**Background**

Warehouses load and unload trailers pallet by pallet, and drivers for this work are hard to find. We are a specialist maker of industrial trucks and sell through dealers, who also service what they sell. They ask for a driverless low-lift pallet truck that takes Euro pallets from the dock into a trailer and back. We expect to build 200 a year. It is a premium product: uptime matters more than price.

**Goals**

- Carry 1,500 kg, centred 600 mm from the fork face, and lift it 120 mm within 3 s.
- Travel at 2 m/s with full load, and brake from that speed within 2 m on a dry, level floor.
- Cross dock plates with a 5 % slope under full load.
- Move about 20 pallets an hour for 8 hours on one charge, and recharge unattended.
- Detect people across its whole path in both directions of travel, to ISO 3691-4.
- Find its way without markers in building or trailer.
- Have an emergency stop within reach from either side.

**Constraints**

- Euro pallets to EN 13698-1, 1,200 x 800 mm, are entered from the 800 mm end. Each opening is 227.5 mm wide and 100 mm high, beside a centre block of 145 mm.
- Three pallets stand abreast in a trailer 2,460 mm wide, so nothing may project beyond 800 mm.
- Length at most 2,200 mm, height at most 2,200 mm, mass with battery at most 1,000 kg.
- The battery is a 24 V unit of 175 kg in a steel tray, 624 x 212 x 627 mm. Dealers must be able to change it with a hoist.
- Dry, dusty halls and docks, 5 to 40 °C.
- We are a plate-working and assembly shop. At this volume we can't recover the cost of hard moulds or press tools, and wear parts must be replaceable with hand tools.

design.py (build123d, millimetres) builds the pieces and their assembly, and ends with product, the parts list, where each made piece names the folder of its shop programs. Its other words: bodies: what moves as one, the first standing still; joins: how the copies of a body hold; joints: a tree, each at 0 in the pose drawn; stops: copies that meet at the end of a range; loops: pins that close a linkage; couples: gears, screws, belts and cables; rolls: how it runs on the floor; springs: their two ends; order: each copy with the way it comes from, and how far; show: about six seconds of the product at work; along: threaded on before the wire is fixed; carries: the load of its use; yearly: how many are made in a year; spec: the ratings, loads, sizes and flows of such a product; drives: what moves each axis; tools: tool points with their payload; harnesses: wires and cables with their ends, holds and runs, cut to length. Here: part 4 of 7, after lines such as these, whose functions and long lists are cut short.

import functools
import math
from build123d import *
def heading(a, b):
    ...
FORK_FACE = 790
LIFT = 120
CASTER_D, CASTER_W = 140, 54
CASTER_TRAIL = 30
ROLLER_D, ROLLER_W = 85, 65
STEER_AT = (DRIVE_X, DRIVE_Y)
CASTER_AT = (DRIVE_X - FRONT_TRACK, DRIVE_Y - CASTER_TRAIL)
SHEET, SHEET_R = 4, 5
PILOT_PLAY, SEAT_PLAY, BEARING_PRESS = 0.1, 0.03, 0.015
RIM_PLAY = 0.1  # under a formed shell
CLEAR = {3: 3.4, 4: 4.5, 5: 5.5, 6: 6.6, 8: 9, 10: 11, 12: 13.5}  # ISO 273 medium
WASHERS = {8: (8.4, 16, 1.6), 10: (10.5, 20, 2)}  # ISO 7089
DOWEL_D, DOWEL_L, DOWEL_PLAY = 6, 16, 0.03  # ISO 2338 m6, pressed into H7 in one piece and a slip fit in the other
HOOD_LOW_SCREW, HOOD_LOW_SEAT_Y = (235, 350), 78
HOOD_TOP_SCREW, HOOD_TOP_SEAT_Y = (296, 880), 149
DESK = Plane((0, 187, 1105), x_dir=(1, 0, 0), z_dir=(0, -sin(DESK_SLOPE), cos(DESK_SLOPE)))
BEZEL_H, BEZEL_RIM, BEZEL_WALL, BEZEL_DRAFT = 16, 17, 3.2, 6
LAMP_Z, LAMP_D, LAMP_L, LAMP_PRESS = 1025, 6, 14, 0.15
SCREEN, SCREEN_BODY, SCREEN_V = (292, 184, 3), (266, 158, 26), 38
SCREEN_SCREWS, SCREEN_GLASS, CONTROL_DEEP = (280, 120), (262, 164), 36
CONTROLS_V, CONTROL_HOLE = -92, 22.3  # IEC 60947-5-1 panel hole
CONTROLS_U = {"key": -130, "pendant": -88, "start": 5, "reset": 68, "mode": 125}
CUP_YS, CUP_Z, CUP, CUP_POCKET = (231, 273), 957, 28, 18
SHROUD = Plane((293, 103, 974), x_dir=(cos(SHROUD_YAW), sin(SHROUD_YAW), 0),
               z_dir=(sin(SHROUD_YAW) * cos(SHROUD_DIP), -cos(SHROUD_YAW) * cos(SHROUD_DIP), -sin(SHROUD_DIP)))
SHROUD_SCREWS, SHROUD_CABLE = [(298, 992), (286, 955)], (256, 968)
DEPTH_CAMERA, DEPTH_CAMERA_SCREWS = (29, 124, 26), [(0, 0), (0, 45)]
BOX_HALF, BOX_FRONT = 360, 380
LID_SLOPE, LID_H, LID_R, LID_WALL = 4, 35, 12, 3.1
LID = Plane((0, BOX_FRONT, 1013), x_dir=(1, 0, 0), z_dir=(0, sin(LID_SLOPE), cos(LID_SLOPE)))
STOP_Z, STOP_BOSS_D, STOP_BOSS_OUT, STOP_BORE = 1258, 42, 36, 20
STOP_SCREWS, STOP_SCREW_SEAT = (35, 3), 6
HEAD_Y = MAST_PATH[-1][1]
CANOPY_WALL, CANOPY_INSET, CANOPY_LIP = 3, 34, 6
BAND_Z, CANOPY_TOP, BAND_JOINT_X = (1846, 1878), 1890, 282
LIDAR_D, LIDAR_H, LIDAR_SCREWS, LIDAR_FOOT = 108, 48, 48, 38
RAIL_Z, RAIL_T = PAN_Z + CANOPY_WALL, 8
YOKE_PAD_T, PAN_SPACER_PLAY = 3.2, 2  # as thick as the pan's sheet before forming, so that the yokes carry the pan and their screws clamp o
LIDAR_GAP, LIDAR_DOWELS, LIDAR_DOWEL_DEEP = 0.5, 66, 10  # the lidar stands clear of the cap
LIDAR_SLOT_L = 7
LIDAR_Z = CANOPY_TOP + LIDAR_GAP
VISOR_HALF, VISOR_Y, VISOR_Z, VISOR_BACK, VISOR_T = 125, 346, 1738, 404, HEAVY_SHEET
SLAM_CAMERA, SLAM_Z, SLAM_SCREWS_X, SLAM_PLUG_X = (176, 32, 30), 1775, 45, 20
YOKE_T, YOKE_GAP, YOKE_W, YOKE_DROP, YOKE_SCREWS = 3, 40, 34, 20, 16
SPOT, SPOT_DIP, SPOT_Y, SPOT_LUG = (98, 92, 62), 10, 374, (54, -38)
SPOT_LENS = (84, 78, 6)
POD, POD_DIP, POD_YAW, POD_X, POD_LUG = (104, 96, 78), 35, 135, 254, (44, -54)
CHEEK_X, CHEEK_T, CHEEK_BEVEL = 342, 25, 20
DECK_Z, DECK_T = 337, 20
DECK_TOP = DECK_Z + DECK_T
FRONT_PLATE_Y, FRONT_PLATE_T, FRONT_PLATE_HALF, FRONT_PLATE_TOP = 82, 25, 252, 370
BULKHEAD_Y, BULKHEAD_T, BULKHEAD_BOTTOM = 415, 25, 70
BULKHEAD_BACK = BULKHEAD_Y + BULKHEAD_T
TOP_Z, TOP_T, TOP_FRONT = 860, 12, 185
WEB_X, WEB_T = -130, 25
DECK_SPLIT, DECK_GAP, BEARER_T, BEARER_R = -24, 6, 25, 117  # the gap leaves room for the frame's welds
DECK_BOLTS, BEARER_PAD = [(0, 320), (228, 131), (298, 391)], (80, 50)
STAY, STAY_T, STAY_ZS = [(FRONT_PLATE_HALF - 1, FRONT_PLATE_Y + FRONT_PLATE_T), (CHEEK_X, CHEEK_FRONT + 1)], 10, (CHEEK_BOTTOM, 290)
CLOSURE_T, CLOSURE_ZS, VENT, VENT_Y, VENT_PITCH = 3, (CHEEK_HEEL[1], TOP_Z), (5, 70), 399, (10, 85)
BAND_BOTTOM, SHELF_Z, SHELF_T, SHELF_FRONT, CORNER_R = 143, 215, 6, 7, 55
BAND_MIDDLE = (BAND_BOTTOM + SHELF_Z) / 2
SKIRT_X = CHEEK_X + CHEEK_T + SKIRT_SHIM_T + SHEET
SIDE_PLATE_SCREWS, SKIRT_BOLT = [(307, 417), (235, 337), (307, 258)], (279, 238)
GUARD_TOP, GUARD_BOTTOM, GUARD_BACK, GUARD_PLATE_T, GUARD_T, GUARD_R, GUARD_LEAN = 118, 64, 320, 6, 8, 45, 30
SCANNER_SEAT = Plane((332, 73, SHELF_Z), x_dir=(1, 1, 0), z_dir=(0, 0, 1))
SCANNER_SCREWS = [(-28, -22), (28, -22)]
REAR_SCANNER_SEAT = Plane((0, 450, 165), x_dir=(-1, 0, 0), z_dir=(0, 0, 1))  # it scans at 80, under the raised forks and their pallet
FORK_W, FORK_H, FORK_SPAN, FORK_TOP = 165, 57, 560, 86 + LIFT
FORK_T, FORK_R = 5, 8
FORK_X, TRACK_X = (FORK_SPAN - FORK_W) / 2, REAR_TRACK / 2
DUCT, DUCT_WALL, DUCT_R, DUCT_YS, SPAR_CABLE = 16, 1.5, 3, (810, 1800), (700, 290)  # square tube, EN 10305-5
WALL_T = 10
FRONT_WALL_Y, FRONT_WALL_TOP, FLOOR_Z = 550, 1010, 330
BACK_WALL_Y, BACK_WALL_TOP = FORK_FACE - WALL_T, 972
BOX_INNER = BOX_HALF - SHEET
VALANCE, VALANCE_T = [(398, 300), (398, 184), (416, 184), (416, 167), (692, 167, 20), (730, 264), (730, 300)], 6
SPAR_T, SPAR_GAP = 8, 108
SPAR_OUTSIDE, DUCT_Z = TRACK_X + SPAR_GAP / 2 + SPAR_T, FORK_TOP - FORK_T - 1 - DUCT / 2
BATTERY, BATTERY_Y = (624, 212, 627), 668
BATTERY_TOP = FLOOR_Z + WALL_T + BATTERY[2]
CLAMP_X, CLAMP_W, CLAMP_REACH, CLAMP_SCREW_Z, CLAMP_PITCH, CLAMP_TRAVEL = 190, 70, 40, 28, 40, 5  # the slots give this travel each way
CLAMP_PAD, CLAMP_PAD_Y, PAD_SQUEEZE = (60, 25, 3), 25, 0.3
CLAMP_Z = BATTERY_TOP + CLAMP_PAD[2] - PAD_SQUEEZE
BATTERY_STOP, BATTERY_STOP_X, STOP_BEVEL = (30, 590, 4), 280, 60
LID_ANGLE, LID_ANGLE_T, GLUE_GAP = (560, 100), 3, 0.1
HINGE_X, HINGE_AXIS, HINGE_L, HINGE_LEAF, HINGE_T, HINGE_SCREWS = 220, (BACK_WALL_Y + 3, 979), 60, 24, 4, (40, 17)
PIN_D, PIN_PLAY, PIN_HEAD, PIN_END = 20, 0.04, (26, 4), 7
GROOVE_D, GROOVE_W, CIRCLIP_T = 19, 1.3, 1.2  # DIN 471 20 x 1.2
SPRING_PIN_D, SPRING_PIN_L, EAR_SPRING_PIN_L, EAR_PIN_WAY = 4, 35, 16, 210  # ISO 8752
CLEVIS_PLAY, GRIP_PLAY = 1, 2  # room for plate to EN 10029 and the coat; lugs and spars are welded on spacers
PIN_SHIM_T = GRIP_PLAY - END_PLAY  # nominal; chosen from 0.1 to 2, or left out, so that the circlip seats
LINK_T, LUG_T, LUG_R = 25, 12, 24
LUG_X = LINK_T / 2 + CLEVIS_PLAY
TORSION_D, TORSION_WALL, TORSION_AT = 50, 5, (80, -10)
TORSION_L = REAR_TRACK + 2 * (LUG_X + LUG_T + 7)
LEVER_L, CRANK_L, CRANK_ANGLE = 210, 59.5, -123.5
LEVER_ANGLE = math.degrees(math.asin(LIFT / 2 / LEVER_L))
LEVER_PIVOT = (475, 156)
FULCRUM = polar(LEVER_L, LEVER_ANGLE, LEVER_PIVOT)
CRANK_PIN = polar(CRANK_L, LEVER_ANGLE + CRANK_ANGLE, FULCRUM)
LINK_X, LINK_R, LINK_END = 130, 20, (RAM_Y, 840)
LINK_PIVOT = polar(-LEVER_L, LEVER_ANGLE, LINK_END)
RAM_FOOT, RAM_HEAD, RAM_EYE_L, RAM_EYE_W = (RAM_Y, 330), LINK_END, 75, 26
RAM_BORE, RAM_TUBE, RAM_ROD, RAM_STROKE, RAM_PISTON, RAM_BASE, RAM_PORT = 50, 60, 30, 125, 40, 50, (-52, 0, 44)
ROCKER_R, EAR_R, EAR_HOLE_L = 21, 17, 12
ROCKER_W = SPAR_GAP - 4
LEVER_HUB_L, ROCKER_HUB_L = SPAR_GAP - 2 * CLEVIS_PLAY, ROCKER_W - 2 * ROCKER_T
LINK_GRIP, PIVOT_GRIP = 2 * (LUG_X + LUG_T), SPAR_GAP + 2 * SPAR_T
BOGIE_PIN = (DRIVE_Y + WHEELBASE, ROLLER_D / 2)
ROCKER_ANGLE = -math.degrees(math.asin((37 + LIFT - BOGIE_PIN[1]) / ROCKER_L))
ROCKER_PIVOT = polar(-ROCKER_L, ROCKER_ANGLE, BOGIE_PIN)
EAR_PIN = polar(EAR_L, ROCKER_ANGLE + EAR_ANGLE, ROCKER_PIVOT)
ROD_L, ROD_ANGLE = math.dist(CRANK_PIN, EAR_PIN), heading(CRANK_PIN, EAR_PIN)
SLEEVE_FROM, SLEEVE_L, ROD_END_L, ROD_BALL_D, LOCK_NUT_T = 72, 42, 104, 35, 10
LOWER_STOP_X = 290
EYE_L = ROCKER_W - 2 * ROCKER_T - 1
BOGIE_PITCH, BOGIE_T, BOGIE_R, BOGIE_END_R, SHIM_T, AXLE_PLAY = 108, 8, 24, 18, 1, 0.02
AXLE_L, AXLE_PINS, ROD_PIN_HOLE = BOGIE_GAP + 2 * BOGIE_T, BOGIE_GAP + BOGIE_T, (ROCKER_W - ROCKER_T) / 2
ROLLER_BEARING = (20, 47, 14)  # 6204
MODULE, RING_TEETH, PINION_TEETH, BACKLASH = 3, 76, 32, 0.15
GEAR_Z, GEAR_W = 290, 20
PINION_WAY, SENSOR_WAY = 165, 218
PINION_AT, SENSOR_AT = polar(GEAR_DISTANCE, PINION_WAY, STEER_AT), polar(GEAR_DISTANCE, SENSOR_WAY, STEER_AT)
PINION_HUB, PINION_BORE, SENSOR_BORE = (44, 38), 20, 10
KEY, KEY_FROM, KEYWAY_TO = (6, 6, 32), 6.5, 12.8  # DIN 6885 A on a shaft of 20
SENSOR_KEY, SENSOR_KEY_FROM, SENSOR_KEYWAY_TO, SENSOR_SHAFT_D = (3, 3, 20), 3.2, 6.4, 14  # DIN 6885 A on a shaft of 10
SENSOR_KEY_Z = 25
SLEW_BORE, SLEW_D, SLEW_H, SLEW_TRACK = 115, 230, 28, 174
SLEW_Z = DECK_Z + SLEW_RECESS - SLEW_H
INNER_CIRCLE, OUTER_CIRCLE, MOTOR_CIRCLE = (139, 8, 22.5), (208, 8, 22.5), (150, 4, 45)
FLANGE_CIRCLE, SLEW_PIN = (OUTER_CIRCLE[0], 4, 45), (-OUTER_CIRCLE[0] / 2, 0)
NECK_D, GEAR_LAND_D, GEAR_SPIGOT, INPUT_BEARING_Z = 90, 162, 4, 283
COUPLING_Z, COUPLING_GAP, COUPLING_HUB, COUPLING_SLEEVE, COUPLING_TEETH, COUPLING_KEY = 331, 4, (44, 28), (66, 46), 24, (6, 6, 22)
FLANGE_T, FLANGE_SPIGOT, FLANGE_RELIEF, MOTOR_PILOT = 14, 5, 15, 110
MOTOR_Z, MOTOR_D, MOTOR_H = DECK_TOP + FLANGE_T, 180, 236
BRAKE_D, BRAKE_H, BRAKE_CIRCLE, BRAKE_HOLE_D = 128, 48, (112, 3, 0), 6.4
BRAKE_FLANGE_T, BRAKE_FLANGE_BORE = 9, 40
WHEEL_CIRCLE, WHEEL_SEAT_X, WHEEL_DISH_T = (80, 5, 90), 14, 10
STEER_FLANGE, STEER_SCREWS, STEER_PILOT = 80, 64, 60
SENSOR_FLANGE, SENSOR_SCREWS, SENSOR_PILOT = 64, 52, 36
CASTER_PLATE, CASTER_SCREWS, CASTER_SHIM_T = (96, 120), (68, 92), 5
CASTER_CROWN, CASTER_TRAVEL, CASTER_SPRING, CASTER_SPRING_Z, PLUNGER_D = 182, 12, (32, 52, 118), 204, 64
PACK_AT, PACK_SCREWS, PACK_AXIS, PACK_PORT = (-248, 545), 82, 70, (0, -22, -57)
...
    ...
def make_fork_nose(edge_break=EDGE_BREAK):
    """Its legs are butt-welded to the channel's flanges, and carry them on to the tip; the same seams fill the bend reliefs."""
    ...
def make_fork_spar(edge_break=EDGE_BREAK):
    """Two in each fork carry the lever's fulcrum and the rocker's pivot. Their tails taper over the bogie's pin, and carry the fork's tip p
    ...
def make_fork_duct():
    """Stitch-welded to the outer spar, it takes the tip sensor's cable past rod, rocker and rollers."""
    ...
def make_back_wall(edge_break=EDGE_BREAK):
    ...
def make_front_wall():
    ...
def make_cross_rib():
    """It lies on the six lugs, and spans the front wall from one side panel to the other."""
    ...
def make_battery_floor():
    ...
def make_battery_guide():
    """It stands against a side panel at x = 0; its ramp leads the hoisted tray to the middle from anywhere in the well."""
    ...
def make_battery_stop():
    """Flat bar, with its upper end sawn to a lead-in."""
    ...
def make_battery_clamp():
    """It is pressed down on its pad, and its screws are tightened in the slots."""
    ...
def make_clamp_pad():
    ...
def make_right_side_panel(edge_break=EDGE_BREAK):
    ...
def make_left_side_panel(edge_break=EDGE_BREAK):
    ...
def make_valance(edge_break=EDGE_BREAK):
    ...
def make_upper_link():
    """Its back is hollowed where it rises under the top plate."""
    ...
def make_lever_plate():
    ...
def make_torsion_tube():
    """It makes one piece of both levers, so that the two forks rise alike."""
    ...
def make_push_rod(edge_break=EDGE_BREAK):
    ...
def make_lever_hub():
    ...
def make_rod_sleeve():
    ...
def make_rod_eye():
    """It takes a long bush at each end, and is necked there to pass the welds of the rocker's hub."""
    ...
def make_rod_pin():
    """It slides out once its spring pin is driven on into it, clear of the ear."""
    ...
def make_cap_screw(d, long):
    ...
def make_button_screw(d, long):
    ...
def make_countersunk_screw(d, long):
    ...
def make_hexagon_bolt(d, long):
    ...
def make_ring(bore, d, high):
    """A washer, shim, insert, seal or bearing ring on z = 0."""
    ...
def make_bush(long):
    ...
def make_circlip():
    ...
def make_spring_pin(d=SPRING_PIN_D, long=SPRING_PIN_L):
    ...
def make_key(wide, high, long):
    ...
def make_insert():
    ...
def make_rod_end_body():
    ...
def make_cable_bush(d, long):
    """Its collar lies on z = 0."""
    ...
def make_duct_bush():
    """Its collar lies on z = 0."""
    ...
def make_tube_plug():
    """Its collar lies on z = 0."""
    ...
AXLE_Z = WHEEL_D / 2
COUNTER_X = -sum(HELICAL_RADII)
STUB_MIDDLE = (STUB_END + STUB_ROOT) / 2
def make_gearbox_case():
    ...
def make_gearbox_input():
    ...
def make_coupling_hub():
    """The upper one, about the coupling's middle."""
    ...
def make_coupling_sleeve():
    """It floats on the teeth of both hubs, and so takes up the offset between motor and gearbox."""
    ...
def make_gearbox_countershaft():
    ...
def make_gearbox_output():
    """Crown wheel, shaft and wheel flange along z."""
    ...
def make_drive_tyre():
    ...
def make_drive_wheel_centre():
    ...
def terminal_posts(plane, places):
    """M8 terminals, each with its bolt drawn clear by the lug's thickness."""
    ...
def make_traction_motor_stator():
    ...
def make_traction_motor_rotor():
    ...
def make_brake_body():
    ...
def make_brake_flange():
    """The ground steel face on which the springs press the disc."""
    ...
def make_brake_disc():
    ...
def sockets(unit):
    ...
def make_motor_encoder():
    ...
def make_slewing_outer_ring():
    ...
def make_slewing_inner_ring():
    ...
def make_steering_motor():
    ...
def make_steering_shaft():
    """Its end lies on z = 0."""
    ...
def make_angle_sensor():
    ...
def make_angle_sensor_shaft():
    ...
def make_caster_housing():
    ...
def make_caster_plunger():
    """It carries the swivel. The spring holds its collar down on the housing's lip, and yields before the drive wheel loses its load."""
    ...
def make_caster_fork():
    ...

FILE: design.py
def make_caster_wheel():
    half = CASTER_W / 2
    with BuildPart() as wheel:
        turned([(10, -half - 1.8), (24, -half - 1.8), (26, -8), (50, -8), (52, -half), (CASTER_D / 2, -half, 8), (CASTER_D / 2, half, 8), (52, half), (50, 8), (26, 8), (24, half + 1.8), (10, half + 1.8)])
    return wheel.part


def make_roller_tyre():
    with BuildPart() as tyre:
        turned([(30, -ROLLER_W / 2), (ROLLER_D / 2, -ROLLER_W / 2, 3), (ROLLER_D / 2, ROLLER_W / 2, 3), (30, ROLLER_W / 2)])
    return tyre.part


def make_roller_hub():
    with BuildPart() as hub:
        Cylinder(30, ROLLER_W)
        Cylinder(20.5, ROLLER_W, mode=CUT)
        for s in SIDES:
            holes(plan(s * ROLLER_W / 2), [(0, 0)], ROLLER_BEARING[1] - BEARING_PRESS, -s * ROLLER_BEARING[2])
    return hub.part


def make_cylinder_barrel():
    gland = RAM_BASE + RAM_STROKE + RAM_PISTON
    with BuildPart() as barrel:
        turned([(0, 28), (RAM_TUBE / 2, 28, 3), (RAM_TUBE / 2, gland + 30), (RAM_TUBE / 2 + 3, gland + 30), (RAM_TUBE / 2 + 3, gland + 60, 3), (RAM_ROD / 2 + 0.04, gland + 60),
                (RAM_ROD / 2 + 0.04, gland), (RAM_BORE / 2, gland), (RAM_BORE / 2, RAM_BASE), (0, RAM_BASE)])
        extrude(outline(both([(20, -20, 19), (20, 30)]), side()), RAM_EYE_W / 2, both=True)
        holes(side(-LINK_T), [(0, 0)], PIN_D + 0.05, 2 * LINK_T)
        bosses(side(RAM_PORT[0]), [RAM_PORT[1:]], 22, 25)
    return barrel.part

def make_cylinder_rod():
    """In the barrel's frame, at the top of its stroke."""
    low, eye = RAM_BASE + RAM_STROKE, RAM_HEAD[1] - RAM_FOOT[1]
    with BuildPart() as rod:
        turned([(0, low), (RAM_BORE / 2 - 0.04, low), (RAM_BORE / 2 - 0.04, low + RAM_PISTON), (RAM_ROD / 2, low + RAM_PISTON), (RAM_ROD / 2, eye - RAM_EYE_L), (0, eye - RAM_EYE_L)])
        extrude(outline(both([(14, eye - RAM_EYE_L - 2), (21, eye + 20, 17)]), side()), RAM_EYE_W / 2, both=True)
        holes(side(-LINK_T), [(0, eye)], PIN_D + 0.05, 2 * LINK_T)
    return rod.part


def make_power_pack():
    """Its valve block bolts to z = 0; the motor stands above it along y and the tank hangs below."""
    upright = Plane((0, 0, PACK_AXIS), x_dir=X, z_dir=Y)
    with BuildPart() as pack:
        block((-58, 58), (-25, 25), (0, 128))
        bosses(upright.offset(25), [(0, 0)], 114, 180)
        bosses(upright.offset(-25), [(0, 0)], 122, -150)
        fillet([pack.edges().filter_by(GeomType.CIRCLE).sort_by(Axis.Y)[k] for k in (0, -1)], 12)
        bosses(upright.offset(165), [(0, 0)], 118, 22)
        block((-16, 16), (PACK_POSTS[0][1] - 16, PACK_POSTS[1][1] + 16), (PACK_AXIS, PACK_POST_Z))
        terminal_posts(plan(PACK_POST_Z), PACK_POSTS)
        bosses(plan(128), [(-25, 0)], 36, 42)  # lowering valve
        bosses(plan(128), [(28, 0)], 20, 18)  # relief valve
        bosses(plan(120), [(0, -50)], 26, 26)  # filler and breather
        bosses(plan(), [(0, 0)], 20, PACK_PORT[2] - 11)
        bosses(Plane(PACK_PORT, z_dir=Y), [(0, 0)], 18, 20)
        holes(plan(), pair(PACK_SCREWS), 10, 20)
        sockets("pack")
    return pack.part


# ---------------------------------------------------------------- electrical units; each is screwed down on z = 0
def cased(size, screws, d, fins=0):
    """A case on a base plate with its screw holes."""
    wide, high, deep = size
    extrude(rounded(max(wide, 2 * screws[-1][0] + 12), max(high * bool(screws[-1][1]), 2 * screws[-1][1] + 16), 3), EAR_T)
    extrude(rounded(wide, high, 4), deep)
    holes(plan(), screws, CLEAR[d], EAR_T)
    if fins:
        with Locations((0, 0, deep)):
            with GridLocations(wide / (fins + 1), 0, fins, 1):
                Box(0.55 * wide / (fins + 1), high, 16, mode=CUT)


def make_inverter():
    with BuildPart() as unit:
        cased((INVERTER[0], INVERTER[1] - 34, INVERTER[2]), grid(*INVERTER_SCREWS), 6)
        terminal_posts(plan(INVERTER[2]), list(INVERTER_POSTS.values()))
        sockets("inverter")
    return unit.part


def power_block(size, screws, posts, bus_side):
    """One of its two terminals takes the bus bar's bolt."""
    cased(size, pair(screws), 5)
    terminal_posts(plan(size[2]), [(-bus_side * posts / 2, 0)])
    bosses(plan(size[2]), [(bus_side * posts / 2, 0)], 18, POST_H)
    holes(plan(size[2] + POST_H), [(bus_side * posts / 2, 0)], 8, -16)


def make_contactor():
    with BuildPart() as unit:
        power_block(CONTACTOR, CONTACTOR_SCREWS, CONTACTOR_POSTS, 1)
        sockets("contactor")
    return unit.part


def make_fuse_block():
    with BuildPart() as unit:
        power_block(FUSE, FUSE_SCREWS, FUSE_POSTS, -1)
        block((-16, 16), (-11, 11), (FUSE[2], FUSE[2] + 12))
        for u in (-20, 0, 20):
            block((u - 8, u + 8), (-27, -21), (FUSE[2], FUSE[2] + 6))
        extrude(rounded(*RETURN_BAR[:2], 3, centre=(0, RETURN_POSTS[0][1])), RETURN_BAR[2])
        terminal_posts(plan(RETURN_BAR[2]), RETURN_POSTS)
        sockets("fuses")
    return unit.part


def make_battery_socket():
    with BuildPart() as unit:
        cased(SOCKET, pair(SOCKET_SCREWS), 6)
        block((-27.5, 27.5), (-SOCKET[1] / 2, SOCKET_DEEP - SOCKET[1] / 2), (SOCKET[2] - 29, SOCKET[2] - 3), CUT)
        extrude(rounded(32, SOCKET_POSTS + 32, 7), -SOCKET_NECK)
        terminal_posts(under(-SOCKET_NECK), [(0, s * SOCKET_POSTS / 2) for s in SIDES])
    return unit.part


def make_charging_contacts():
    with BuildPart() as unit:
        extrude(rounded(*CHARGE[:2], 8), EAR_T)
        extrude(rounded(CHARGE[0], CHARGE[1] - 40, 4), CHARGE[2])
        for s in SIDES:
            extrude(rounded(CHARGE[0] - 14, 34, 3, centre=(0, s * 27)), CHARGE[2] + 3)
        extrude(rounded(CHARGE_POSTS + 26, 26, 5), -6)
        terminal_posts(under(-6), pair(CHARGE_POSTS))
        holes(plan(), grid(*CHARGE_SCREWS), CLEAR[6], EAR_T)
    return unit.part


def make_safety_controller():
    with BuildPart() as unit:
        cased(SAFETY, grid(*SAFETY_SCREWS), 4)
        sockets("safety")
    return unit.part


def make_converter():
    with BuildPart() as unit:
        cased(CONVERTER, grid(*CONVERTER_SCREWS), 4, fins=9)
        sockets("converter")
    return unit.part


def make_steering_controller():
    with BuildPart() as unit:
        cased(STEER_DRIVE, grid(*STEER_DRIVE_SCREWS), 4, fins=5)
        sockets("steering drive")
    return unit.part


def make_computer():
    with BuildPart() as unit:
        cased(COMPUTER, grid(*COMPUTER_SCREWS), 5, fins=15)
        bosses(plan(COMPUTER[2] - 10), pair(150, (0, 25)), 10, 85)  # Wi-Fi aerials
        sockets("computer")
    return unit.part


def make_fan():
    with BuildPart() as fan:
        extrude(rounded(FAN[0], FAN[0], 4), FAN[1])
        turned([(13, 0), (FAN[0] / 2 - 2, 0), (FAN[0] / 2 - 2, FAN[1]), (13, FAN[1])], CUT)
        with Locations((0, 0, FAN[1] / 2)):
            with PolarLocations(20.3, 7):
                Box(16.6, 1.2, 16, rotation=(35, 0, 0))
        holes(plan(), grid(FAN_SCREWS, FAN_SCREWS), CLEAR[4], FAN[1])
    return fan.part


def make_fan_guard():
    with BuildPart() as guard:
        extrude(rounded(FAN[0], FAN[0], 4), FAN_GUARD_T)
        for r in (10, 17, 24):
            turned([(r, 0), (r + 5, 0), (r + 5, FAN_GUARD_T), (r, FAN_GUARD_T)], CUT)
        with PolarLocations(0, 2, angular_range=180):
            Box(FAN[0], 2, FAN_GUARD_T, align=ON_BASE)
        holes(plan(), grid(FAN_SCREWS, FAN_SCREWS), CLEAR[4], FAN_GUARD_T)
    return guard.part


def make_sounder():
    with BuildPart() as sounder:
        turned([(0, 0), (SOUNDER[0] / 2, 0), (SOUNDER[0] / 2, SOUNDER[1], 3), (4, SOUNDER[1]), (4, SOUNDER[1] - 4), (0, SOUNDER[1] - 4)])
        extrude(rounded(SOUNDER_SCREWS + 10, 12, 6), EAR_T)
        holes(plan(), pair(SOUNDER_SCREWS), CLEAR[4], EAR_T)
    return sounder.part


def make_proximity_switch():
    with BuildPart() as switch:
        turned([(0, 0), (SENSOR_THREAD / 2, 0, 0.5), (SENSOR_THREAD / 2, 40), (4, 42), (4, SWITCH_L), (0, SWITCH_L)])
    return switch.part


def make_load_sensor():
    with BuildPart() as sensor:
        extrude(rounded(*LOAD_SENSOR[:2], 3), -LOAD_SENSOR[2])
        bosses(plan(), [(0, 0)], 12, 7)
        holes(plan(), pair(LOAD_SENSOR_SCREWS), 4, -10)
        sockets("load sensor")
    return sensor.part


def make_tip_sensor():
    """It hangs under a fork's top at z = 0, and scans along y through the notch in the nose."""
    wide, long, high = TIP_SENSOR
    with BuildPart() as sensor:
        extrude(rounded(wide, long, 4), -high)
        chamfer(sensor.faces().sort_by(Axis.Z)[-1].edges(), 3)
        extrude(rounded(*TIP_SNOUT[:2], 2, behind(long / 2), (0, -TIP_SCAN_DROP)), TIP_SNOUT[2])
        holes(plan(), pair(TIP_SENSOR_SCREWS), 4, -10)
        sockets("tip sensor")
    return sensor.part


def make_lid_switch():
    wide, high, thick = LID_SWITCH
    with BuildPart() as switch:
        extrude(rounded(wide, high, 2, centre=(0, high / 2 - LID_SWITCH_FOOT)), thick)
        holes(plan(), pair(LID_SWITCH_SCREWS), CLEAR[4], thick)
        sockets("lid switch")
    return switch.part


def make_lid_magnet():
    with BuildPart() as magnet:
        extrude(rounded(LID_SWITCH[0], LID_SWITCH[2], 2), -LID_MAGNET_T)
    return magnet.part


def make_pallet_camera():
    with BuildPart() as camera:
        extrude(rounded(*PALLET_CAMERA[:2], 6), -PALLET_CAMERA[2])
        bosses(plan(), [(-32, 0), (0, 0), (32, 0)], 18, 7)
        holes(plan(), pair(PALLET_CAMERA_SCREWS), 4, -10)
        sockets("pallet camera")
    return camera.part


def make_battery():
    wide, deep, high = BATTERY
    with BuildPart() as battery:
        extrude(rounded(wide, deep, 6), high)
        extrude(rounded(160, deep - 100, 8, plan(high), (-190, 20)), 6)
        for s in SIDES:
            extrude(outline(both([(35, high), (16, high + 34, 10)]), side(s * wide / 2)), -s * 5)
        holes(side(-wide / 2), [(0, high + 17)], 20, wide)
        mouth, level = BATTERY_OUTLET_Y - BATTERY_Y, BATTERY_OUTLET_Z - FLOOR_Z - WALL_T
        for x, (across, thick, seat) in zip(BATTERY_OUTLETS_X, (SB175, SB350)):
            block((x - across / 2 - 3, x + across / 2 + 3), (mouth, mouth + 80), (high, level + thick / 2 + 3))
            extrude(rounded(across + PILOT_PLAY, thick + PILOT_PLAY, 0.5, front(mouth), (x, level)), -seat, mode=CUT)
        extrude(rounded(44, 40, 4, plan(high), (BATTERY_CAN[0], BATTERY_CAN[1] + 30)), 32)
        sockets("battery")
    return battery.part


def make_charging_plug():
    """Its nose lies on z = 0."""
    with BuildPart() as housing:
        extrude(rounded(*SB350[:2], 3), SB350_L)
        chamfer(housing.faces().sort_by(Axis.Z)[0].edges(), 1)
    return housing.part


# ---------------------------------------------------------------- sensors, lamps and controls
def make_safety_scanner():
    """It hangs upside down from z = 0 and looks toward -y."""
    body, head = BAND_BOTTOM + 1 - SHELF_Z, GUARD_TOP + 2 - SHELF_Z
    with BuildPart() as scanner:
        extrude(outline(both([(41, -40, 20), (41, 36, 6), (24, 36), (24, 62, 6)])), body)
        turned([(0, body), (40, body), (40, body - 5), (38.5, body - 5), (36, head, 3), (0, head)])
        extrude(rounded(24, 14, 2, front(-40), (0, BAND_MIDDLE - SHELF_Z - 8)), 1.5)
        bosses(front(-39), [(u, BAND_MIDDLE - SHELF_Z + 7) for u in (-18, -6, 6, 18)], 5, 2.5)
        holes(plan(), SCANNER_SCREWS, 5, -10)
        sockets("scanner")
    return scanner.part


def make_depth_camera():
    wide, high, deep = DEPTH_CAMERA
    with BuildPart() as camera:
        extrude(rounded(wide, high, wide), deep - 1)
        fillet(camera.faces().sort_by(Axis.Z)[-1].edges(), 3)
        holes(plan(deep - 1), [(0, v) for v in (-47, -22, 0, 47)], 11, -1.5)
        holes(plan(), DEPTH_CAMERA_SCREWS, 3, 7)
        sockets("depth camera")
    return camera.part


def make_slam_camera():
    wide, high, deep = SLAM_CAMERA
    with BuildPart() as camera:
        extrude(rounded(wide, high, 12), deep)
        fillet(camera.faces().sort_by(Axis.Z)[-1].edges(), 4)
        holes(plan(deep), pair(120), 18, -2)
        holes(plan(), pair(2 * SLAM_SCREWS_X), 4, 9)
        sockets("slam camera")
    return camera.part


def make_lidar():
    """One dowel locates it in a round hole; the other clocks it in a slot, which takes up the scatter of their distance."""
    (hole, slot), wide, deep = bolt_circle(LIDAR_DOWELS, 2, 90), DOWEL_D + DOWEL_PLAY, DOWEL_L - LIDAR_DOWEL_DEEP + 1
    with BuildPart() as lidar:
        turned([(0, 0), (LIDAR_D / 2, 0), (LIDAR_D / 2, 12), (LIDAR_D / 2 - 1.5, 13), (LIDAR_D / 2 - 1.5, 30), (LIDAR_D / 2, 31), (LIDAR_D / 2 - 2, LIDAR_H, 10), (0, LIDAR_H)])
        holes(plan(), grid(LIDAR_SCREWS, LIDAR_SCREWS), CLEAR[5], LIDAR_H)
        holes(plan(), [hole], wide, deep)
        extrude(rounded(wide, LIDAR_SLOT_L, wide, centre=slot), deep, mode=CUT)
        holes(plan(LIDAR_FOOT), grid(LIDAR_SCREWS, LIDAR_SCREWS), 10, LIDAR_H)
    return lidar.part


def hanging_lug(lug_at):
    """The lug by which a lamp or pod hangs in its yoke; the bolt runs along x."""
    up, out = lug_at
    extrude(lobes([(up / 2, out / 2, 15), (up, out, 10)], side()), YOKE_GAP / 2, both=True)
    holes(side(-YOKE_GAP / 2), [lug_at], CLEAR[6], YOKE_GAP)


def make_blue_spot():
    wide, high, deep = SPOT
    with BuildPart() as lamp:
        loft([rounded(wide - less, high - less, 24, plan(z)) for less, z in ((16, -deep / 2), (0, 0), (0, deep / 2))], ruled=True)
        fillet(lamp.faces().sort_by(Axis.Z)[-1].edges(), 3)
        with Locations((0, -8, -deep / 2)):
            with GridLocations(12, 0, 4, 1):
                Box(5, 40, 12, mode=CUT)
        extrude(rounded(*SPOT_LENS[:2], 22, plan(deep / 2)), -SPOT_LENS[2] / 2, mode=CUT)
        hanging_lug(SPOT_LUG)
        sockets("spot")
    return lamp.part


def make_blue_spot_lens():
    with BuildPart() as lens:
        extrude(rounded(*SPOT_LENS[:2], 22, plan(SPOT[2] / 2)), SPOT_LENS[2] / 2, both=True)
        fillet(lens.faces().sort_by(Axis.Z)[-1].edges(), 2.5)
    return lens.part


def make_sensor_pod():
    wide, high, deep = POD
    with BuildPart() as pod:
        loft([rounded(wide - less, high - less, 22, plan(z)) for less, z in ((12, -deep / 2), (0, 10 - deep / 2), (0, 8), (30, deep / 2))], ruled=True)
        fillet(pod.faces().sort_by(Axis.Z)[-1].edges(), 10)
        extrude(rounded(48, 40, 12, plan(deep / 2)), -1.5, mode=CUT)
        hanging_lug(POD_LUG)
        sockets("pod")
    return pod.part


def make_light_strip():
    with BuildPart() as strip:
        extrude(canopy_outline(CANOPY_INSET - 22, 0), -2)
        extrude(canopy_outline(CANOPY_INSET - 12, 0), -2, mode=CUT)
    return strip.part


def make_stop_button_base():
    spigot = (STOP_BORE - PILOT_PLAY) / 2
    with BuildPart() as base:
        turned([(0, -10), (spigot, -10, 1), (spigot, 0), (24, 0), (24, 9, 3), (12, 13), (7, 13), (7, 4), (0, 4)])
        holes(plan(), bolt_circle(*STOP_SCREWS), CLEAR[3], STOP_SCREW_SEAT)
        holes(plan(STOP_SCREW_SEAT), bolt_circle(*STOP_SCREWS), 6, 10)
        sockets("stop button")
    return base.part


def make_stop_button_head():
    with BuildPart() as head:
        turned([(0, 8), (7, 8), (7, 17), (14, 17), (14, 27, 5), (0, 28)])
    return head.part


def make_touchscreen():
    with BuildPart() as screen:
        extrude(rounded(*SCREEN[:2], 6), SCREEN[2])
        extrude(rounded(*SCREEN_BODY[:2], 4), -SCREEN_BODY[2])
        extrude(rounded(SCREEN_GLASS[0] + 3, SCREEN_GLASS[1] + 3, 3.5, plan(SCREEN[2])), -1, mode=CUT)
        holes(plan(), grid(*SCREEN_SCREWS), CLEAR[4], SCREEN[2])
        sockets("screen")
    return screen.part


def make_touchscreen_glass():
    with BuildPart() as glass:
        extrude(rounded(*SCREEN_GLASS, 2, plan(SCREEN[2])), -1)
    return glass.part


def control_body(collar):
    """A 22 mm panel device: its collar sits on z = 0."""
    turned([(0, -CONTROL_DEEP), (10, -CONTROL_DEEP), (10, -14), (11, -14), (11, 0), (15, 0), (14.5, collar, 1.5), (0, collar)])


def make_push_button():
    with BuildPart() as button:
        control_body(9)
        turned([(0, 9), (11, 9), (11, 12, 2), (0, 12)])
    return button.part


def make_key_switch():
    with BuildPart() as switch:
        control_body(14)
        extrude(outline(both([(4, 14), (4, 18), (12, 22, 4), (11, 40, 8)]), front()), 2, both=True)
    return switch.part


def make_mode_selector():
    with BuildPart() as switch:
        control_body(12)
        extrude(outline(both([(14, 12), (12, 26, 3)]), side()), 3.5, both=True)
    return switch.part


def make_power_lamp():
    r = (LAMP_D + LAMP_PRESS) / 2
    with BuildPart() as lamp:
        turned([(0, -LAMP_L), (r, -LAMP_L, 0.5), (r, 0), (r + 1, 0), (r + 1, 2, 1.5), (0, 2)])
    return lamp.part


def make_pendant_socket():
    with BuildPart() as outlet:
        control_body(6)
        turned([(0, 6), (16, 6), (16, 20, 3), (0, 20)])
    return outlet.part


def hinge_leaf(s):
    """About the pin, which runs along x; the leaves lie against the inside of wall and lid."""
    back, half = BACK_WALL_Y - HINGE_AXIS[0], HINGE_L / 2
    with BuildPart() as leaf:
        block((-half, half), (back - HINGE_T, back), (s * 5.4, s * HINGE_LEAF))
        block((s * 0.1, s * half), (back - 2, back), (0, s * 6))
        bosses(side(s * 0.1), [(0, 0)], 10, s * (half - 0.1))
        if s > 0:
            block((5, half), (0, HINGE_AXIS[1] - BACK_WALL_TOP), (0, 5))  # stop tab
            holes(side(), [(0, 0)], 5.06, half)
        else:
            bosses(side(-1), [(0, 0)], 5, half)
        holes(front(), pair(HINGE_SCREWS[0], (0, s * HINGE_SCREWS[1])), 4, 10)
    return leaf.part


def make_hinge_fixed_leaf():
    return hinge_leaf(-1)


def make_hinge_moving_leaf():
    return hinge_leaf(1)


# ---------------------------------------------------------------- places; where there are two, the left (-x) comes first
def copies(piece, places):
    return [place * piece for place in places]


def on(plane, spots):
    """Places on a plane, or in a unit's frame, with z out of it."""
    base = plane.location if isinstance(plane, Plane) else plane
    return [base * Pos(*spot) for spot in spots]


def within(frames, places):
    return [frame * place for frame in frames for place in places]


def left_and_right(places):
    planes = [place if isinstance(place, Plane) else Plane(place) for place in places]
    return [plane.location for plane in (*map(opposite, planes), *planes)]


def across(x, point=(0, 0), s=1):
    """On a pin's axis, with z along s times x."""
    return Plane((x, *point), x_dir=Y, z_dir=s * X).location


def swung(xs, point, angle=0):
    return [Pos(x, *point) * Rot(angle, 0, 0) for x in xs]


def apart(x):
    return [Pos(s * x, 0, 0) for s in SIDES]


def meshed(centre, way):
    """A pinion, turned so that its teeth fall into the ring gear's gaps."""
    return Pos(*centre, GEAR_Z) * Rot(0, 0, way + 180 + (180 + way * RING_TEETH) / PINION_TEETH)


def hung(yoke, dip, lug_at):
    return yoke * Pos(0, 0, -YOKE_DROP) * Rot(90 + dip, 0, 0) * Pos(0, -lug_at[0], -lug_at[1])


def grooves(pins, grip):
    return within(pins, [Pos(0, 0, -grip - GRIP_PLAY - CIRCLIP_T)])


def far_faces(pins, grip):
    return within(pins, [under(-grip).location])


def ears(unit, spots, high=EAR_T):
    return on(unit * Pos(0, 0, high), spots)


TURNED_OVER = Rot(0, 180, 0)
CLEVIS = apart(LUG_X + LUG_T / 2)
TRACKS, LINK_XS = [s * TRACK_X for s in SIDES], [s * LINK_X for s in SIDES]
LINKS, LEVERS, RODS = swung(LINK_XS, LINK_PIVOT, LEVER_ANGLE), swung(TRACKS, LEVER_PIVOT, LEVER_ANGLE), swung(TRACKS, CRANK_PIN, ROD_ANGLE)
ROCKERS, BOGIES = swung(TRACKS, ROCKER_PIVOT, ROCKER_ANGLE), swung(TRACKS, BOGIE_PIN)
TORSION_TUBE = swung([0], LEVER_PIVOT, LEVER_ANGLE)[0] * across(0, TORSION_AT)
ROD_EYES = within(RODS, [across(0, (ROD_L, 0))])
ROD_PINS = within(swung(TRACKS, EAR_PIN, ROCKER_ANGLE + EAR_PIN_WAY + 90), [across(0)])
ROLLERS = within(BOGIES, [across(0, spot) for spot in pair(BOGIE_PITCH)])
ROLLER_FACES = within(ROLLERS, [flip * Pos(0, 0, ROLLER_W / 2) for flip in (TURNED_OVER, Pos())])
ROLLER_BEARINGS = within(ROLLER_FACES, [Pos(0, 0, -ROLLER_BEARING[2])])
LINK_PINS = [*[across(s * (x + head * LINK_GRIP / 2), point, s * head) for x, point, head in
               ((LINK_X, LINK_PIVOT, -1), (LINK_X, LINK_END, 1), (TRACK_X, LEVER_PIVOT, -1), (TRACK_X, CRANK_PIN, -1)) for s in SIDES],
             *[across(LINK_GRIP / 2, point) for point in (RAM_FOOT, RAM_HEAD)]]
PIVOT_PINS = [across(s * (TRACK_X - PIVOT_GRIP / 2), point, -s) for point in (FULCRUM, ROCKER_PIVOT) for s in SIDES]
BOGIE_PINS = [across(s * (TRACK_X + ROCKER_W / 2), BOGIE_PIN, s) for s in SIDES]
DRIVE, CASTER, RAM = Pos(*STEER_AT), Pos(*CASTER_AT), Pos(0, *RAM_FOOT)
AXLE, COUNTERSHAFT = DRIVE * across(0, (0, AXLE_Z)), DRIVE * Pos(COUNTER_X, 0, 0)
MOTOR = DRIVE * Pos(0, 0, MOTOR_Z)
BRAKE = MOTOR * Pos(0, 0, MOTOR_H + BRAKE_FLANGE_T)
COUPLING = DRIVE * Pos(0, 0, COUPLING_Z)
COUPLING_HUBS = [COUPLING * Rot(180, 0, 0), COUPLING]
PINION, SENSOR_GEAR = meshed(PINION_AT, PINION_WAY), meshed(SENSOR_AT, SENSOR_WAY)
YOKES = [*[Pos(s * POD_X, HEAD_Y, RAIL_Z - YOKE_PAD_T) * Rot(0, 0, s * POD_YAW) for s in SIDES], Pos(0, SPOT_Y, VISOR_Z)]
YOKE_SEATS = on(under(-YOKE_T), [(0, s * YOKE_SCREWS / 2) for s in SIDES])
MAST_TOPS = [Plane(top, z_dir=top - bend).location for *_, bend, top in map(mast_path, SIDES)]
STOP_BUTTONS = [stop_plane(s).offset(STOP_BOSS_OUT).location for s in SIDES]
SHROUD_SEATS = left_and_right([shroud_seat(place) for place in SHROUD_SCREWS])
CUPS = left_and_right([cup_seat(y) for y in CUP_YS])
HOOD_SEATS = [*on(front(HOOD_LOW_SEAT_Y), both([HOOD_LOW_SCREW])), *on(front(HOOD_TOP_SEAT_Y), both([HOOD_TOP_SCREW]))]
HINGES = swung([s * HINGE_X for s in SIDES], HINGE_AXIS)
TRAY, SKIRT_SIDE = DESK.offset(BEZEL_WALL), side(SKIRT_X)
CONTROLS = {name: TRAY.location * Pos(u, CONTROLS_V) for name, u in CONTROLS_U.items()}
SWITCH_NUTS = [across(s * (LINK_GRIP / 2 - LINK_X), spot, s) for s, spot in zip(SIDES, LIFT_SENSORS)]
UNITS = {
    "encoder": [BRAKE * Pos(0, 0, BRAKE_H)],
    "steering motor": on(plan(DECK_TOP), [PINION_AT]),
    "angle sensor": on(plan(DECK_TOP), [SENSOR_AT]),
    **{name: on(front(BULKHEAD_Y), [spot]) for name, spot in (("pack", PACK_AT), ("inverter", INVERTER_AT), ("contactor", CONTACTOR_AT), ("fuses", FUSE_AT))},
    **{name: on(front(PANEL_Y), [spot]) for name, spot in
       (("safety", SAFETY_AT), ("converter", CONVERTER_AT), ("steering drive", STEER_DRIVE_AT), ("fan", FAN_AT), ("sounder", SOUNDER_AT))},
    "board": on(front(PANEL_Y - BOARD_LIFT), [BOARD_AT]),
    "computer": on(plan(TOP_Z), [COMPUTER_AT]),
    "socket": on(behind(BULKHEAD_BACK), [(-SOCKET_AT[0], SOCKET_AT[1])]),
    "contacts": on(side(BOX_HALF), [CHARGE_AT]),
    "battery": [Pos(0, BATTERY_Y, FLOOR_Z + WALL_T)],
    "pallet camera": on(behind(BACK_WALL_Y), [(0, PALLET_CAMERA_Z)]),
    "load sensor": on(behind(BACK_WALL_Y), [LOAD_SENSOR_AT]),
    "tip sensor": within([Pos(0, TIP_SENSOR_Y, FORK_TOP - FORK_T)], apart(FORK_X)),
    "lid switch": on(front(FRONT_WALL_Y), [LID_SWITCH_AT]),
    "lift sensor": within(SWITCH_NUTS, [Pos(0, 0, 0.5 - LUG_T)]),
    "motor": [MOTOR],
    "brake": [BRAKE],
    "strip": [Pos(0, 0, CANOPY_TOP - CANOPY_WALL)],
    "scanner": [*left_and_right([SCANNER_SEAT]), REAR_SCANNER_SEAT.location],
    "stop button": STOP_BUTTONS,
    "depth camera": left_and_right([SHROUD.offset(-DEPTH_CAMERA[2])]),
    "slam camera": on(front(VISOR_Y), [(0, SLAM_Z)]),
    "pod": [hung(yoke, POD_DIP, POD_LUG) for yoke in YOKES[:2]],
    "spot": [hung(YOKES[2], SPOT_DIP, SPOT_LUG)],
    "lidar": [Pos(0, HEAD_Y, LIDAR_Z)],
    "screen": on(TRAY, [(0, SCREEN_V)]),
}
UNIT = {name: places[0] for name, places in UNITS.items()}
WEB_FACE, PANEL_BACK = WEB_X + WEB_T / 2, PANEL_Y + PANEL_T
TIES = {  # the piece that a tie bridge is welded to, where, its way out, the bundle's way and diameter
    **{f"{hand} {level}": (f"{hand.title()} cheek", (s * CHEEK_X, y, z), -s * X, Z, 10)
       for hand, s in (("left", -1), ("right", 1)) for level, y, z in (("low", 248, 480), ("high", 278, 660))},
    "web low": ("Web", (WEB_FACE, 380, BULKHEAD_CABLE[1]), X, Y, 16),
    "web high": ("Web", (WEB_FACE, DECK_CABLE[1], 312), X, Z, 20),
    "panel low": ("Electronics panel", (-50, PANEL_BACK, 530), Y, Z, 20),
    "panel high": ("Board panel", (-120, PANEL_BACK, 730), Y, Z, 9),
    "bulkhead": ("Bulkhead", (160, BULKHEAD_Y, 611), -Y, X, 12),
    "roof": ("Top plate", (-62, 335, TOP_Z - TOP_T), -Z, Vector(0.6, 0.8), 5),
    "floor": ("Battery floor", (-85, 630, FLOOR_Z), -Z, Y, 16),
    "wall": ("Front wall", (BATTERY_OUTLETS_X[0], FRONT_WALL_Y, 740), -Y, Z, 22),
    **{f"wall {level}": ("Front wall", (BATTERY_CAN[0], FRONT_WALL_Y, z), -Y, Z, 10) for level, z in (("low", 440), ("middle", 600), ("high", 760))},
    "side": ("Right side panel", (BOX_INNER, 485, 800), -X, Z, 27),
    **{f"{hand} spar": (spar, (s * SPAR_OUTSIDE, BACK_WALL_Y - 30, DUCT_Z), s * X, Y, 6) for hand, s, spar in (("left", -1, "Fork spar-1"), ("right", 1, "Fork spar-4"))},
}
CHARGING_PLUG = front(BATTERY_OUTLET_Y + SB350[2]).location * Pos(BATTERY_OUTLETS_X[1], BATTERY_OUTLET_Z)
LID_MAGNET = Pos(pierce(LID.offset(LID_H - LID_WALL - GLUE_GAP), (LID_SWITCH_AT[0], FRONT_WALL_Y - LID_SWITCH[2] / 2, 0), Z)) * Rot(-LID_SLOPE, 0, 0)
BATTERY_CLAMPS = within([Pos(0, FRONT_WALL_Y + WALL_T, CLAMP_Z)], apart(CLAMP_X))
CLAMP_SEATS = on(behind(FRONT_WALL_Y + WALL_T + SHEET), CLAMP_SCREWS)
SPARS = within(apart(TRACK_X), apart((SPAR_GAP + SPAR_T) / 2))
DUCTS = on(front(DUCT_YS[1]), pair(2 * SPAR_OUTSIDE + DUCT, (0, DUCT_Z)))
SKIRT_BOLTS = left_and_right(on(SKIRT_SIDE, [SKIRT_BOLT]))
REAR_BRACKET = Pos(0, BULKHEAD_BACK, REAR_SCANNER_SEAT.origin.Z)
PANEL_RAILS = [front(PANEL_BACK).location * Pos(x, z) * Rot(0, 0, turn) for x, z, turn in zip(PANEL_RAIL_XS, (DECK_TOP, TOP_Z - TOP_T), (0, 180))]
BUS_BAR = front(BULKHEAD_Y - FUSE[2] - POST_H).location * Pos(sum(BUS_BAR_ENDS) / 2, FUSE_AT[1])

if __name__ == "__main__":
    bush, circlip, insert, washer_8 = make_bush(LINK_T), make_circlip(), make_insert(), make_ring(*WASHERS[8])
    pin_shim, spring_pin = make_ring(PIN_D, 28, PIN_SHIM_T), make_spring_pin()
    assembly = Compound(children=[
        front(BULKHEAD_Y).location * make_bulkhead(),  # Bulkhead-1
        Pos(0, 0, DECK_Z) * make_drive_deck(),  # Drive deck-1
        Pos(0, 0, DECK_Z) * make_caster_deck(),  # Caster deck-1

        Pos(0, 0, DECK_TOP) * make_inner_bearer(),  # Inner bearer-1
        Pos(0, 0, DECK_TOP) * make_front_bearer(),  # Front bearer-1
        Pos(0, 0, DECK_TOP) * make_rear_bearer(),  # Rear bearer-1
        *copies(make_cap_screw(12, 45), on(plan(DECK_TOP + BEARER_T), DECK_BOLTS)),  # Deck bolt
        *copies(make_panel_rail(), PANEL_RAILS),  # Panel rail
        Pos(0, 0, TOP_Z) * make_top_plate(),  # Top plate-1
        Pos(0, FRONT_PLATE_Y, 0) * make_front_plate(),  # Front plate-1
        Pos(*STAY[0]) * Rot(0, 0, heading(*STAY)) * make_corner_stay(),  # Corner stay-1
        Pos(WEB_X, 0, 0) * make_web(),  # Web-1
        Pos(-CHEEK_X, 0, 0) * make_left_cheek(),  # Left cheek-1
        Pos(CHEEK_X, 0, 0) * make_right_cheek(),  # Right cheek-1
        *copies(make_side_closure(), within([Pos(0, 0, sum(CLOSURE_ZS) / 2)], [TURNED_OVER, Pos()])),  # Side closure
        Pos() * make_apron_carrier(),  # Apron carrier-1
        *copies(make_link_lug(), within(swung(LINK_XS, LINK_PIVOT), CLEVIS)),  # Link lug
        *copies(make_short_lug(), within([*swung([0], RAM_FOOT, 180), *within(swung(LINK_XS, LINK_END), [TURNED_OVER])], CLEVIS)),  # Short lug
        *copies(make_ram_lug(), within(swung([0], RAM_HEAD), CLEVIS)),  # Ram lug
        *copies(make_lever_lug(), swung(TRACKS, LEVER_PIVOT, 180)),  # Lever lug
        *copies(make_lower_stop(), within([Pos(0, BULKHEAD_BACK, FLOOR_Z - LIFT)], apart(LOWER_STOP_X))),  # Lower stop

        DRIVE * make_gearbox_case(),  # Gearbox case-1
        DRIVE * make_gearbox_input(),  # Gearbox input-1
        COUNTERSHAFT * make_gearbox_countershaft(),  # Gearbox countershaft-1
        AXLE * make_gearbox_output(),  # Gearbox output-1
        DRIVE * Pos(0, 0, INPUT_BEARING_Z) * make_ring(30, 55, 13),  # Input bearing 6006-1
        *copies(make_ring(17, 35, 10), on(COUNTERSHAFT, [(0, 0, 185), (0, 0, 234)])),  # Countershaft bearing 6003
        *copies(make_ring(35, 62, 18), on(AXLE, [(0, 0, -56), (0, 0, -23)])),  # Wheel bearing 32007
        AXLE * Pos(0, 0, -5) * make_ring(35, 62, 7),  # Wheel shaft seal-1
        AXLE * make_drive_wheel_centre(),  # Drive wheel centre-1
        AXLE * make_drive_tyre(),  # Drive tyre-1
        *copies(make_hexagon_bolt(10, 20), ears(AXLE, bolt_circle(*WHEEL_CIRCLE), WHEEL_SEAT_X + WHEEL_DISH_T)),  # Wheel bolt
        DRIVE * Pos(0, 0, GEAR_Z) * make_ring_gear(),  # Ring gear-1
        DRIVE * Pos(0, 0, SLEW_Z) * make_slewing_inner_ring(),  # Slewing inner ring-1
        DRIVE * Pos(0, 0, SLEW_Z) * make_slewing_outer_ring(),  # Slewing outer ring-1
        *copies(make_cap_screw(8, 65), ears(DRIVE, bolt_circle(*INNER_CIRCLE), SLEW_Z + SLEW_H)),  # Ring gear screw
        *copies(make_cap_screw(8, 35), ears(DRIVE, bolt_circle(*OUTER_CIRCLE), DECK_TOP)),  # Slewing ring screw
        *copies(make_key(*COUPLING_KEY), within(COUPLING_HUBS, [Pos(KEY_FROM, 0, STUB_MIDDLE)])),  # Coupling key
        *copies(make_coupling_hub(), COUPLING_HUBS),  # Coupling hub
        COUPLING * make_coupling_sleeve(),  # Coupling sleeve-1
        DRIVE * Pos(0, 0, DECK_TOP) * make_motor_flange(),  # Motor flange-1
        *copies(make_cap_screw(8, 25), ears(MOTOR, bolt_circle(*FLANGE_CIRCLE), 0)),  # Flange screw
        *copies(make_countersunk_screw(8, 35), on(DRIVE * under(DECK_TOP - FLANGE_SPIGOT).location, bolt_circle(*MOTOR_CIRCLE))),  # Motor screw
        MOTOR * make_traction_motor_stator(),  # Traction stator-1
        MOTOR * make_traction_motor_rotor(),  # Traction rotor-1
        BRAKE * make_brake_flange(),  # Brake flange-1
        BRAKE * make_brake_body(),  # Brake body-1
        BRAKE * make_brake_disc(),  # Brake disc-1
        *copies(make_cap_screw(6, 70), ears(BRAKE, bolt_circle(*BRAKE_CIRCLE), BRAKE_H)),  # Brake screw
        UNIT["encoder"] * make_motor_encoder(),  # Motor encoder-1
        *copies(make_cap_screw(4, 12), ears(UNIT["encoder"], pair(ENCODER_SCREWS))),  # Encoder screw
        UNIT["steering motor"] * make_steering_motor(),  # Steering motor-1
        PINION * make_steering_shaft(),  # Steering shaft-1
        *copies(make_cap_screw(6, 20), ears(UNIT["steering motor"], grid(STEER_SCREWS, STEER_SCREWS), 10)),  # Steering motor screw
        PINION * Pos(KEY_FROM, 0, PINION_HUB[1] / 2) * make_key(*KEY),  # Pinion key-1
        PINION * make_steering_pinion(),  # Steering pinion-1
        PINION * TURNED_OVER * make_ring(8.4, 24, 2),  # Pinion washer-1
        PINION * TURNED_OVER * Pos(0, 0, 2) * make_cap_screw(8, 16),  # Pinion screw-1
        UNIT["angle sensor"] * make_angle_sensor(),  # Angle sensor-1
        SENSOR_GEAR * make_angle_sensor_shaft(),  # Angle sensor shaft-1
        *copies(make_cap_screw(5, 12), ears(UNIT["angle sensor"], grid(SENSOR_SCREWS, SENSOR_SCREWS))),  # Angle sensor screw
        SENSOR_GEAR * make_sensor_gear(),  # Sensor gear-1
        SENSOR_GEAR * Pos(SENSOR_KEY_FROM, 0, SENSOR_KEY_Z) * make_key(*SENSOR_KEY),  # Sensor gear key-1
        SENSOR_GEAR * TURNED_OVER * make_ring(5.3, 15, 1.2),  # Sensor gear washer-1
        SENSOR_GEAR * TURNED_OVER * Pos(0, 0, 1.2) * make_cap_screw(5, 12),  # Sensor gear screw-1
        CASTER * Pos(0, 0, DECK_Z - CASTER_SHIM_T) * make_caster_shim(),  # Caster shim-1
        CASTER * make_caster_housing(),  # Caster housing-1
        CASTER * make_caster_plunger(),  # Caster plunger-1
        CASTER * Pos(0, 0, CASTER_SPRING_Z) * make_ring(*CASTER_SPRING),  # Caster spring-1
        CASTER * make_caster_fork(),  # Caster fork-1
        CASTER * across(0, (CASTER_TRAIL, CASTER_D / 2)) * make_caster_wheel(),  # Caster wheel-1
        *copies(make_cap_screw(10, 30), on(CASTER * under(DECK_Z - CASTER_SHIM_T - 10).location, grid(*CASTER_SCREWS))),  # Caster screw

        Pos(0, 0, FLOOR_Z) * make_battery_floor(),  # Battery floor-1
        front(FRONT_WALL_Y).location * make_front_wall(),  # Front wall-1
        Pos(0, FRONT_WALL_Y, RAM_HEAD[1] + LUG_R) * make_cross_rib(),  # Cross rib-1
        behind(FORK_FACE).location * make_back_wall(),  # Back wall-1
        Pos(-BOX_HALF, 0, 0) * make_left_side_panel(),  # Left side panel-1
        Pos(BOX_HALF, 0, 0) * make_right_side_panel(),  # Right side panel-1
        *copies(make_valance(), apart(BOX_INNER - VALANCE_T / 2)),  # Valance
        *copies(make_battery_guide(), within(UNITS["battery"], [Rot(0, 0, turn) * Pos(BOX_INNER, 0, 0) for turn in (180, 0)])),  # Battery guide
        *copies(make_battery_stop(), on(front(BACK_WALL_Y), both([(BATTERY_STOP_X, BATTERY_TOP - BATTERY[2] / 2)]))),  # Battery stop
        Pos(-FORK_X, 0, FORK_TOP) * make_left_fork(),  # Left fork-1
        Pos(FORK_X, 0, FORK_TOP) * make_right_fork(),  # Right fork-1
        *copies(make_fork_nose(), within([Pos(0, 0, FORK_TOP - FORK_T)], apart(FORK_X))),  # Fork nose
        *copies(make_fork_spar(), SPARS),  # Fork spar
        *copies(make_fork_duct(), DUCTS),  # Fork duct
        *copies(make_duct_bush(), within(DUCTS, [TURNED_OVER, Pos(0, 0, DUCT_YS[1] - DUCT_YS[0])])),  # Duct bush
        *copies(make_cable_bush(*CABLE_BUSHES["Spar"]), [spar * across(s * SPAR_T / 2, SPAR_CABLE, s) for spar, s in zip(SPARS, 2 * SIDES)]),  # Spar cable bush
        UNIT["battery"] * make_battery(),  # Battery-1
        CHARGING_PLUG * make_charging_plug(),  # Charging plug-1
        *copies(make_battery_clamp(), BATTERY_CLAMPS),  # Battery clamp
        *copies(make_clamp_pad(), within(BATTERY_CLAMPS, [Pos(0, CLAMP_PAD_Y, 0)])),  # Clamp pad
        *copies(washer_8, CLAMP_SEATS),  # Battery clamp washer
        *copies(make_cap_screw(8, 16), within(CLAMP_SEATS, [Pos(0, 0, WASHERS[8][2])])),  # Battery clamp screw
        LID.location * make_battery_lid(),  # Battery lid-1
        Pos() * make_lid_angle(),  # Lid angle-1
        LID_MAGNET * make_lid_magnet(),  # Lid magnet-1
        UNIT["lid switch"] * make_lid_switch(),  # Lid switch-1
        *copies(make_button_screw(4, 20), ears(UNIT["lid switch"], pair(LID_SWITCH_SCREWS), LID_SWITCH[2])),  # Lid switch screw
        *copies(make_hinge_fixed_leaf(), HINGES),  # Hinge fixed leaf
        *copies(make_hinge_moving_leaf(), HINGES),  # Hinge moving leaf
        *copies(make_countersunk_screw(4, 14), on(behind(FORK_FACE), hinge_screws(-1))),  # Hinge screw
        *copies(make_button_screw(4, 10), on(behind(BACK_WALL_Y + LID_ANGLE_T + LID_WALL + RIM_PLAY), hinge_screws(1))),  # Lid screw

        RAM * make_cylinder_barrel(),  # Cylinder barrel-1
        RAM * make_cylinder_rod(),  # Cylinder rod-1
        *copies(make_upper_link(), LINKS),  # Upper link
        *copies(bush, within(LINKS, [across(0), across(0, (LEVER_L, 0))])),  # Link bush
        *copies(bush, [across(x, LEVER_PIVOT) for x in TRACKS]),  # Lug bush
        *copies(make_lever_plate(), within(LEVERS, CLEVIS)),  # Lever plate
        TORSION_TUBE * make_torsion_tube(),  # Torsion tube-1
        *copies(make_tube_plug(), [TORSION_TUBE * flip * Pos(0, 0, TORSION_L / 2) for flip in (TURNED_OVER, Pos())]),  # Tube plug
        *copies(make_lever_hub(), [across(x, FULCRUM) for x in TRACKS]),  # Lever hub
        *copies(bush, [across(x + s * (LEVER_HUB_L - LINK_T) / 2, FULCRUM) for x in TRACKS for s in SIDES]),  # Lever bush
        *copies(make_push_rod(), RODS),  # Push rod
        *copies(make_rod_sleeve(), within(RODS, [behind(SLEEVE_FROM + SLEEVE_L / 2).location])),  # Rod sleeve
        *copies(make_rod_eye(), ROD_EYES),  # Rod eye
        *copies(bush, [across(x + s * (EYE_L - LINK_T) / 2, EAR_PIN) for x in TRACKS for s in SIDES]),  # Ear bush
        *copies(make_rod_pin(), ROD_PINS),  # Rod pin
        *copies(make_spring_pin(long=EAR_SPRING_PIN_L), within(ROD_PINS, on(front(EAR_SPRING_PIN_L / 2 - EAR_R), [(0, ROD_PIN_HOLE)]))),  # Spring pin
        *copies(make_rod_end_body(), RODS),  # Rod end
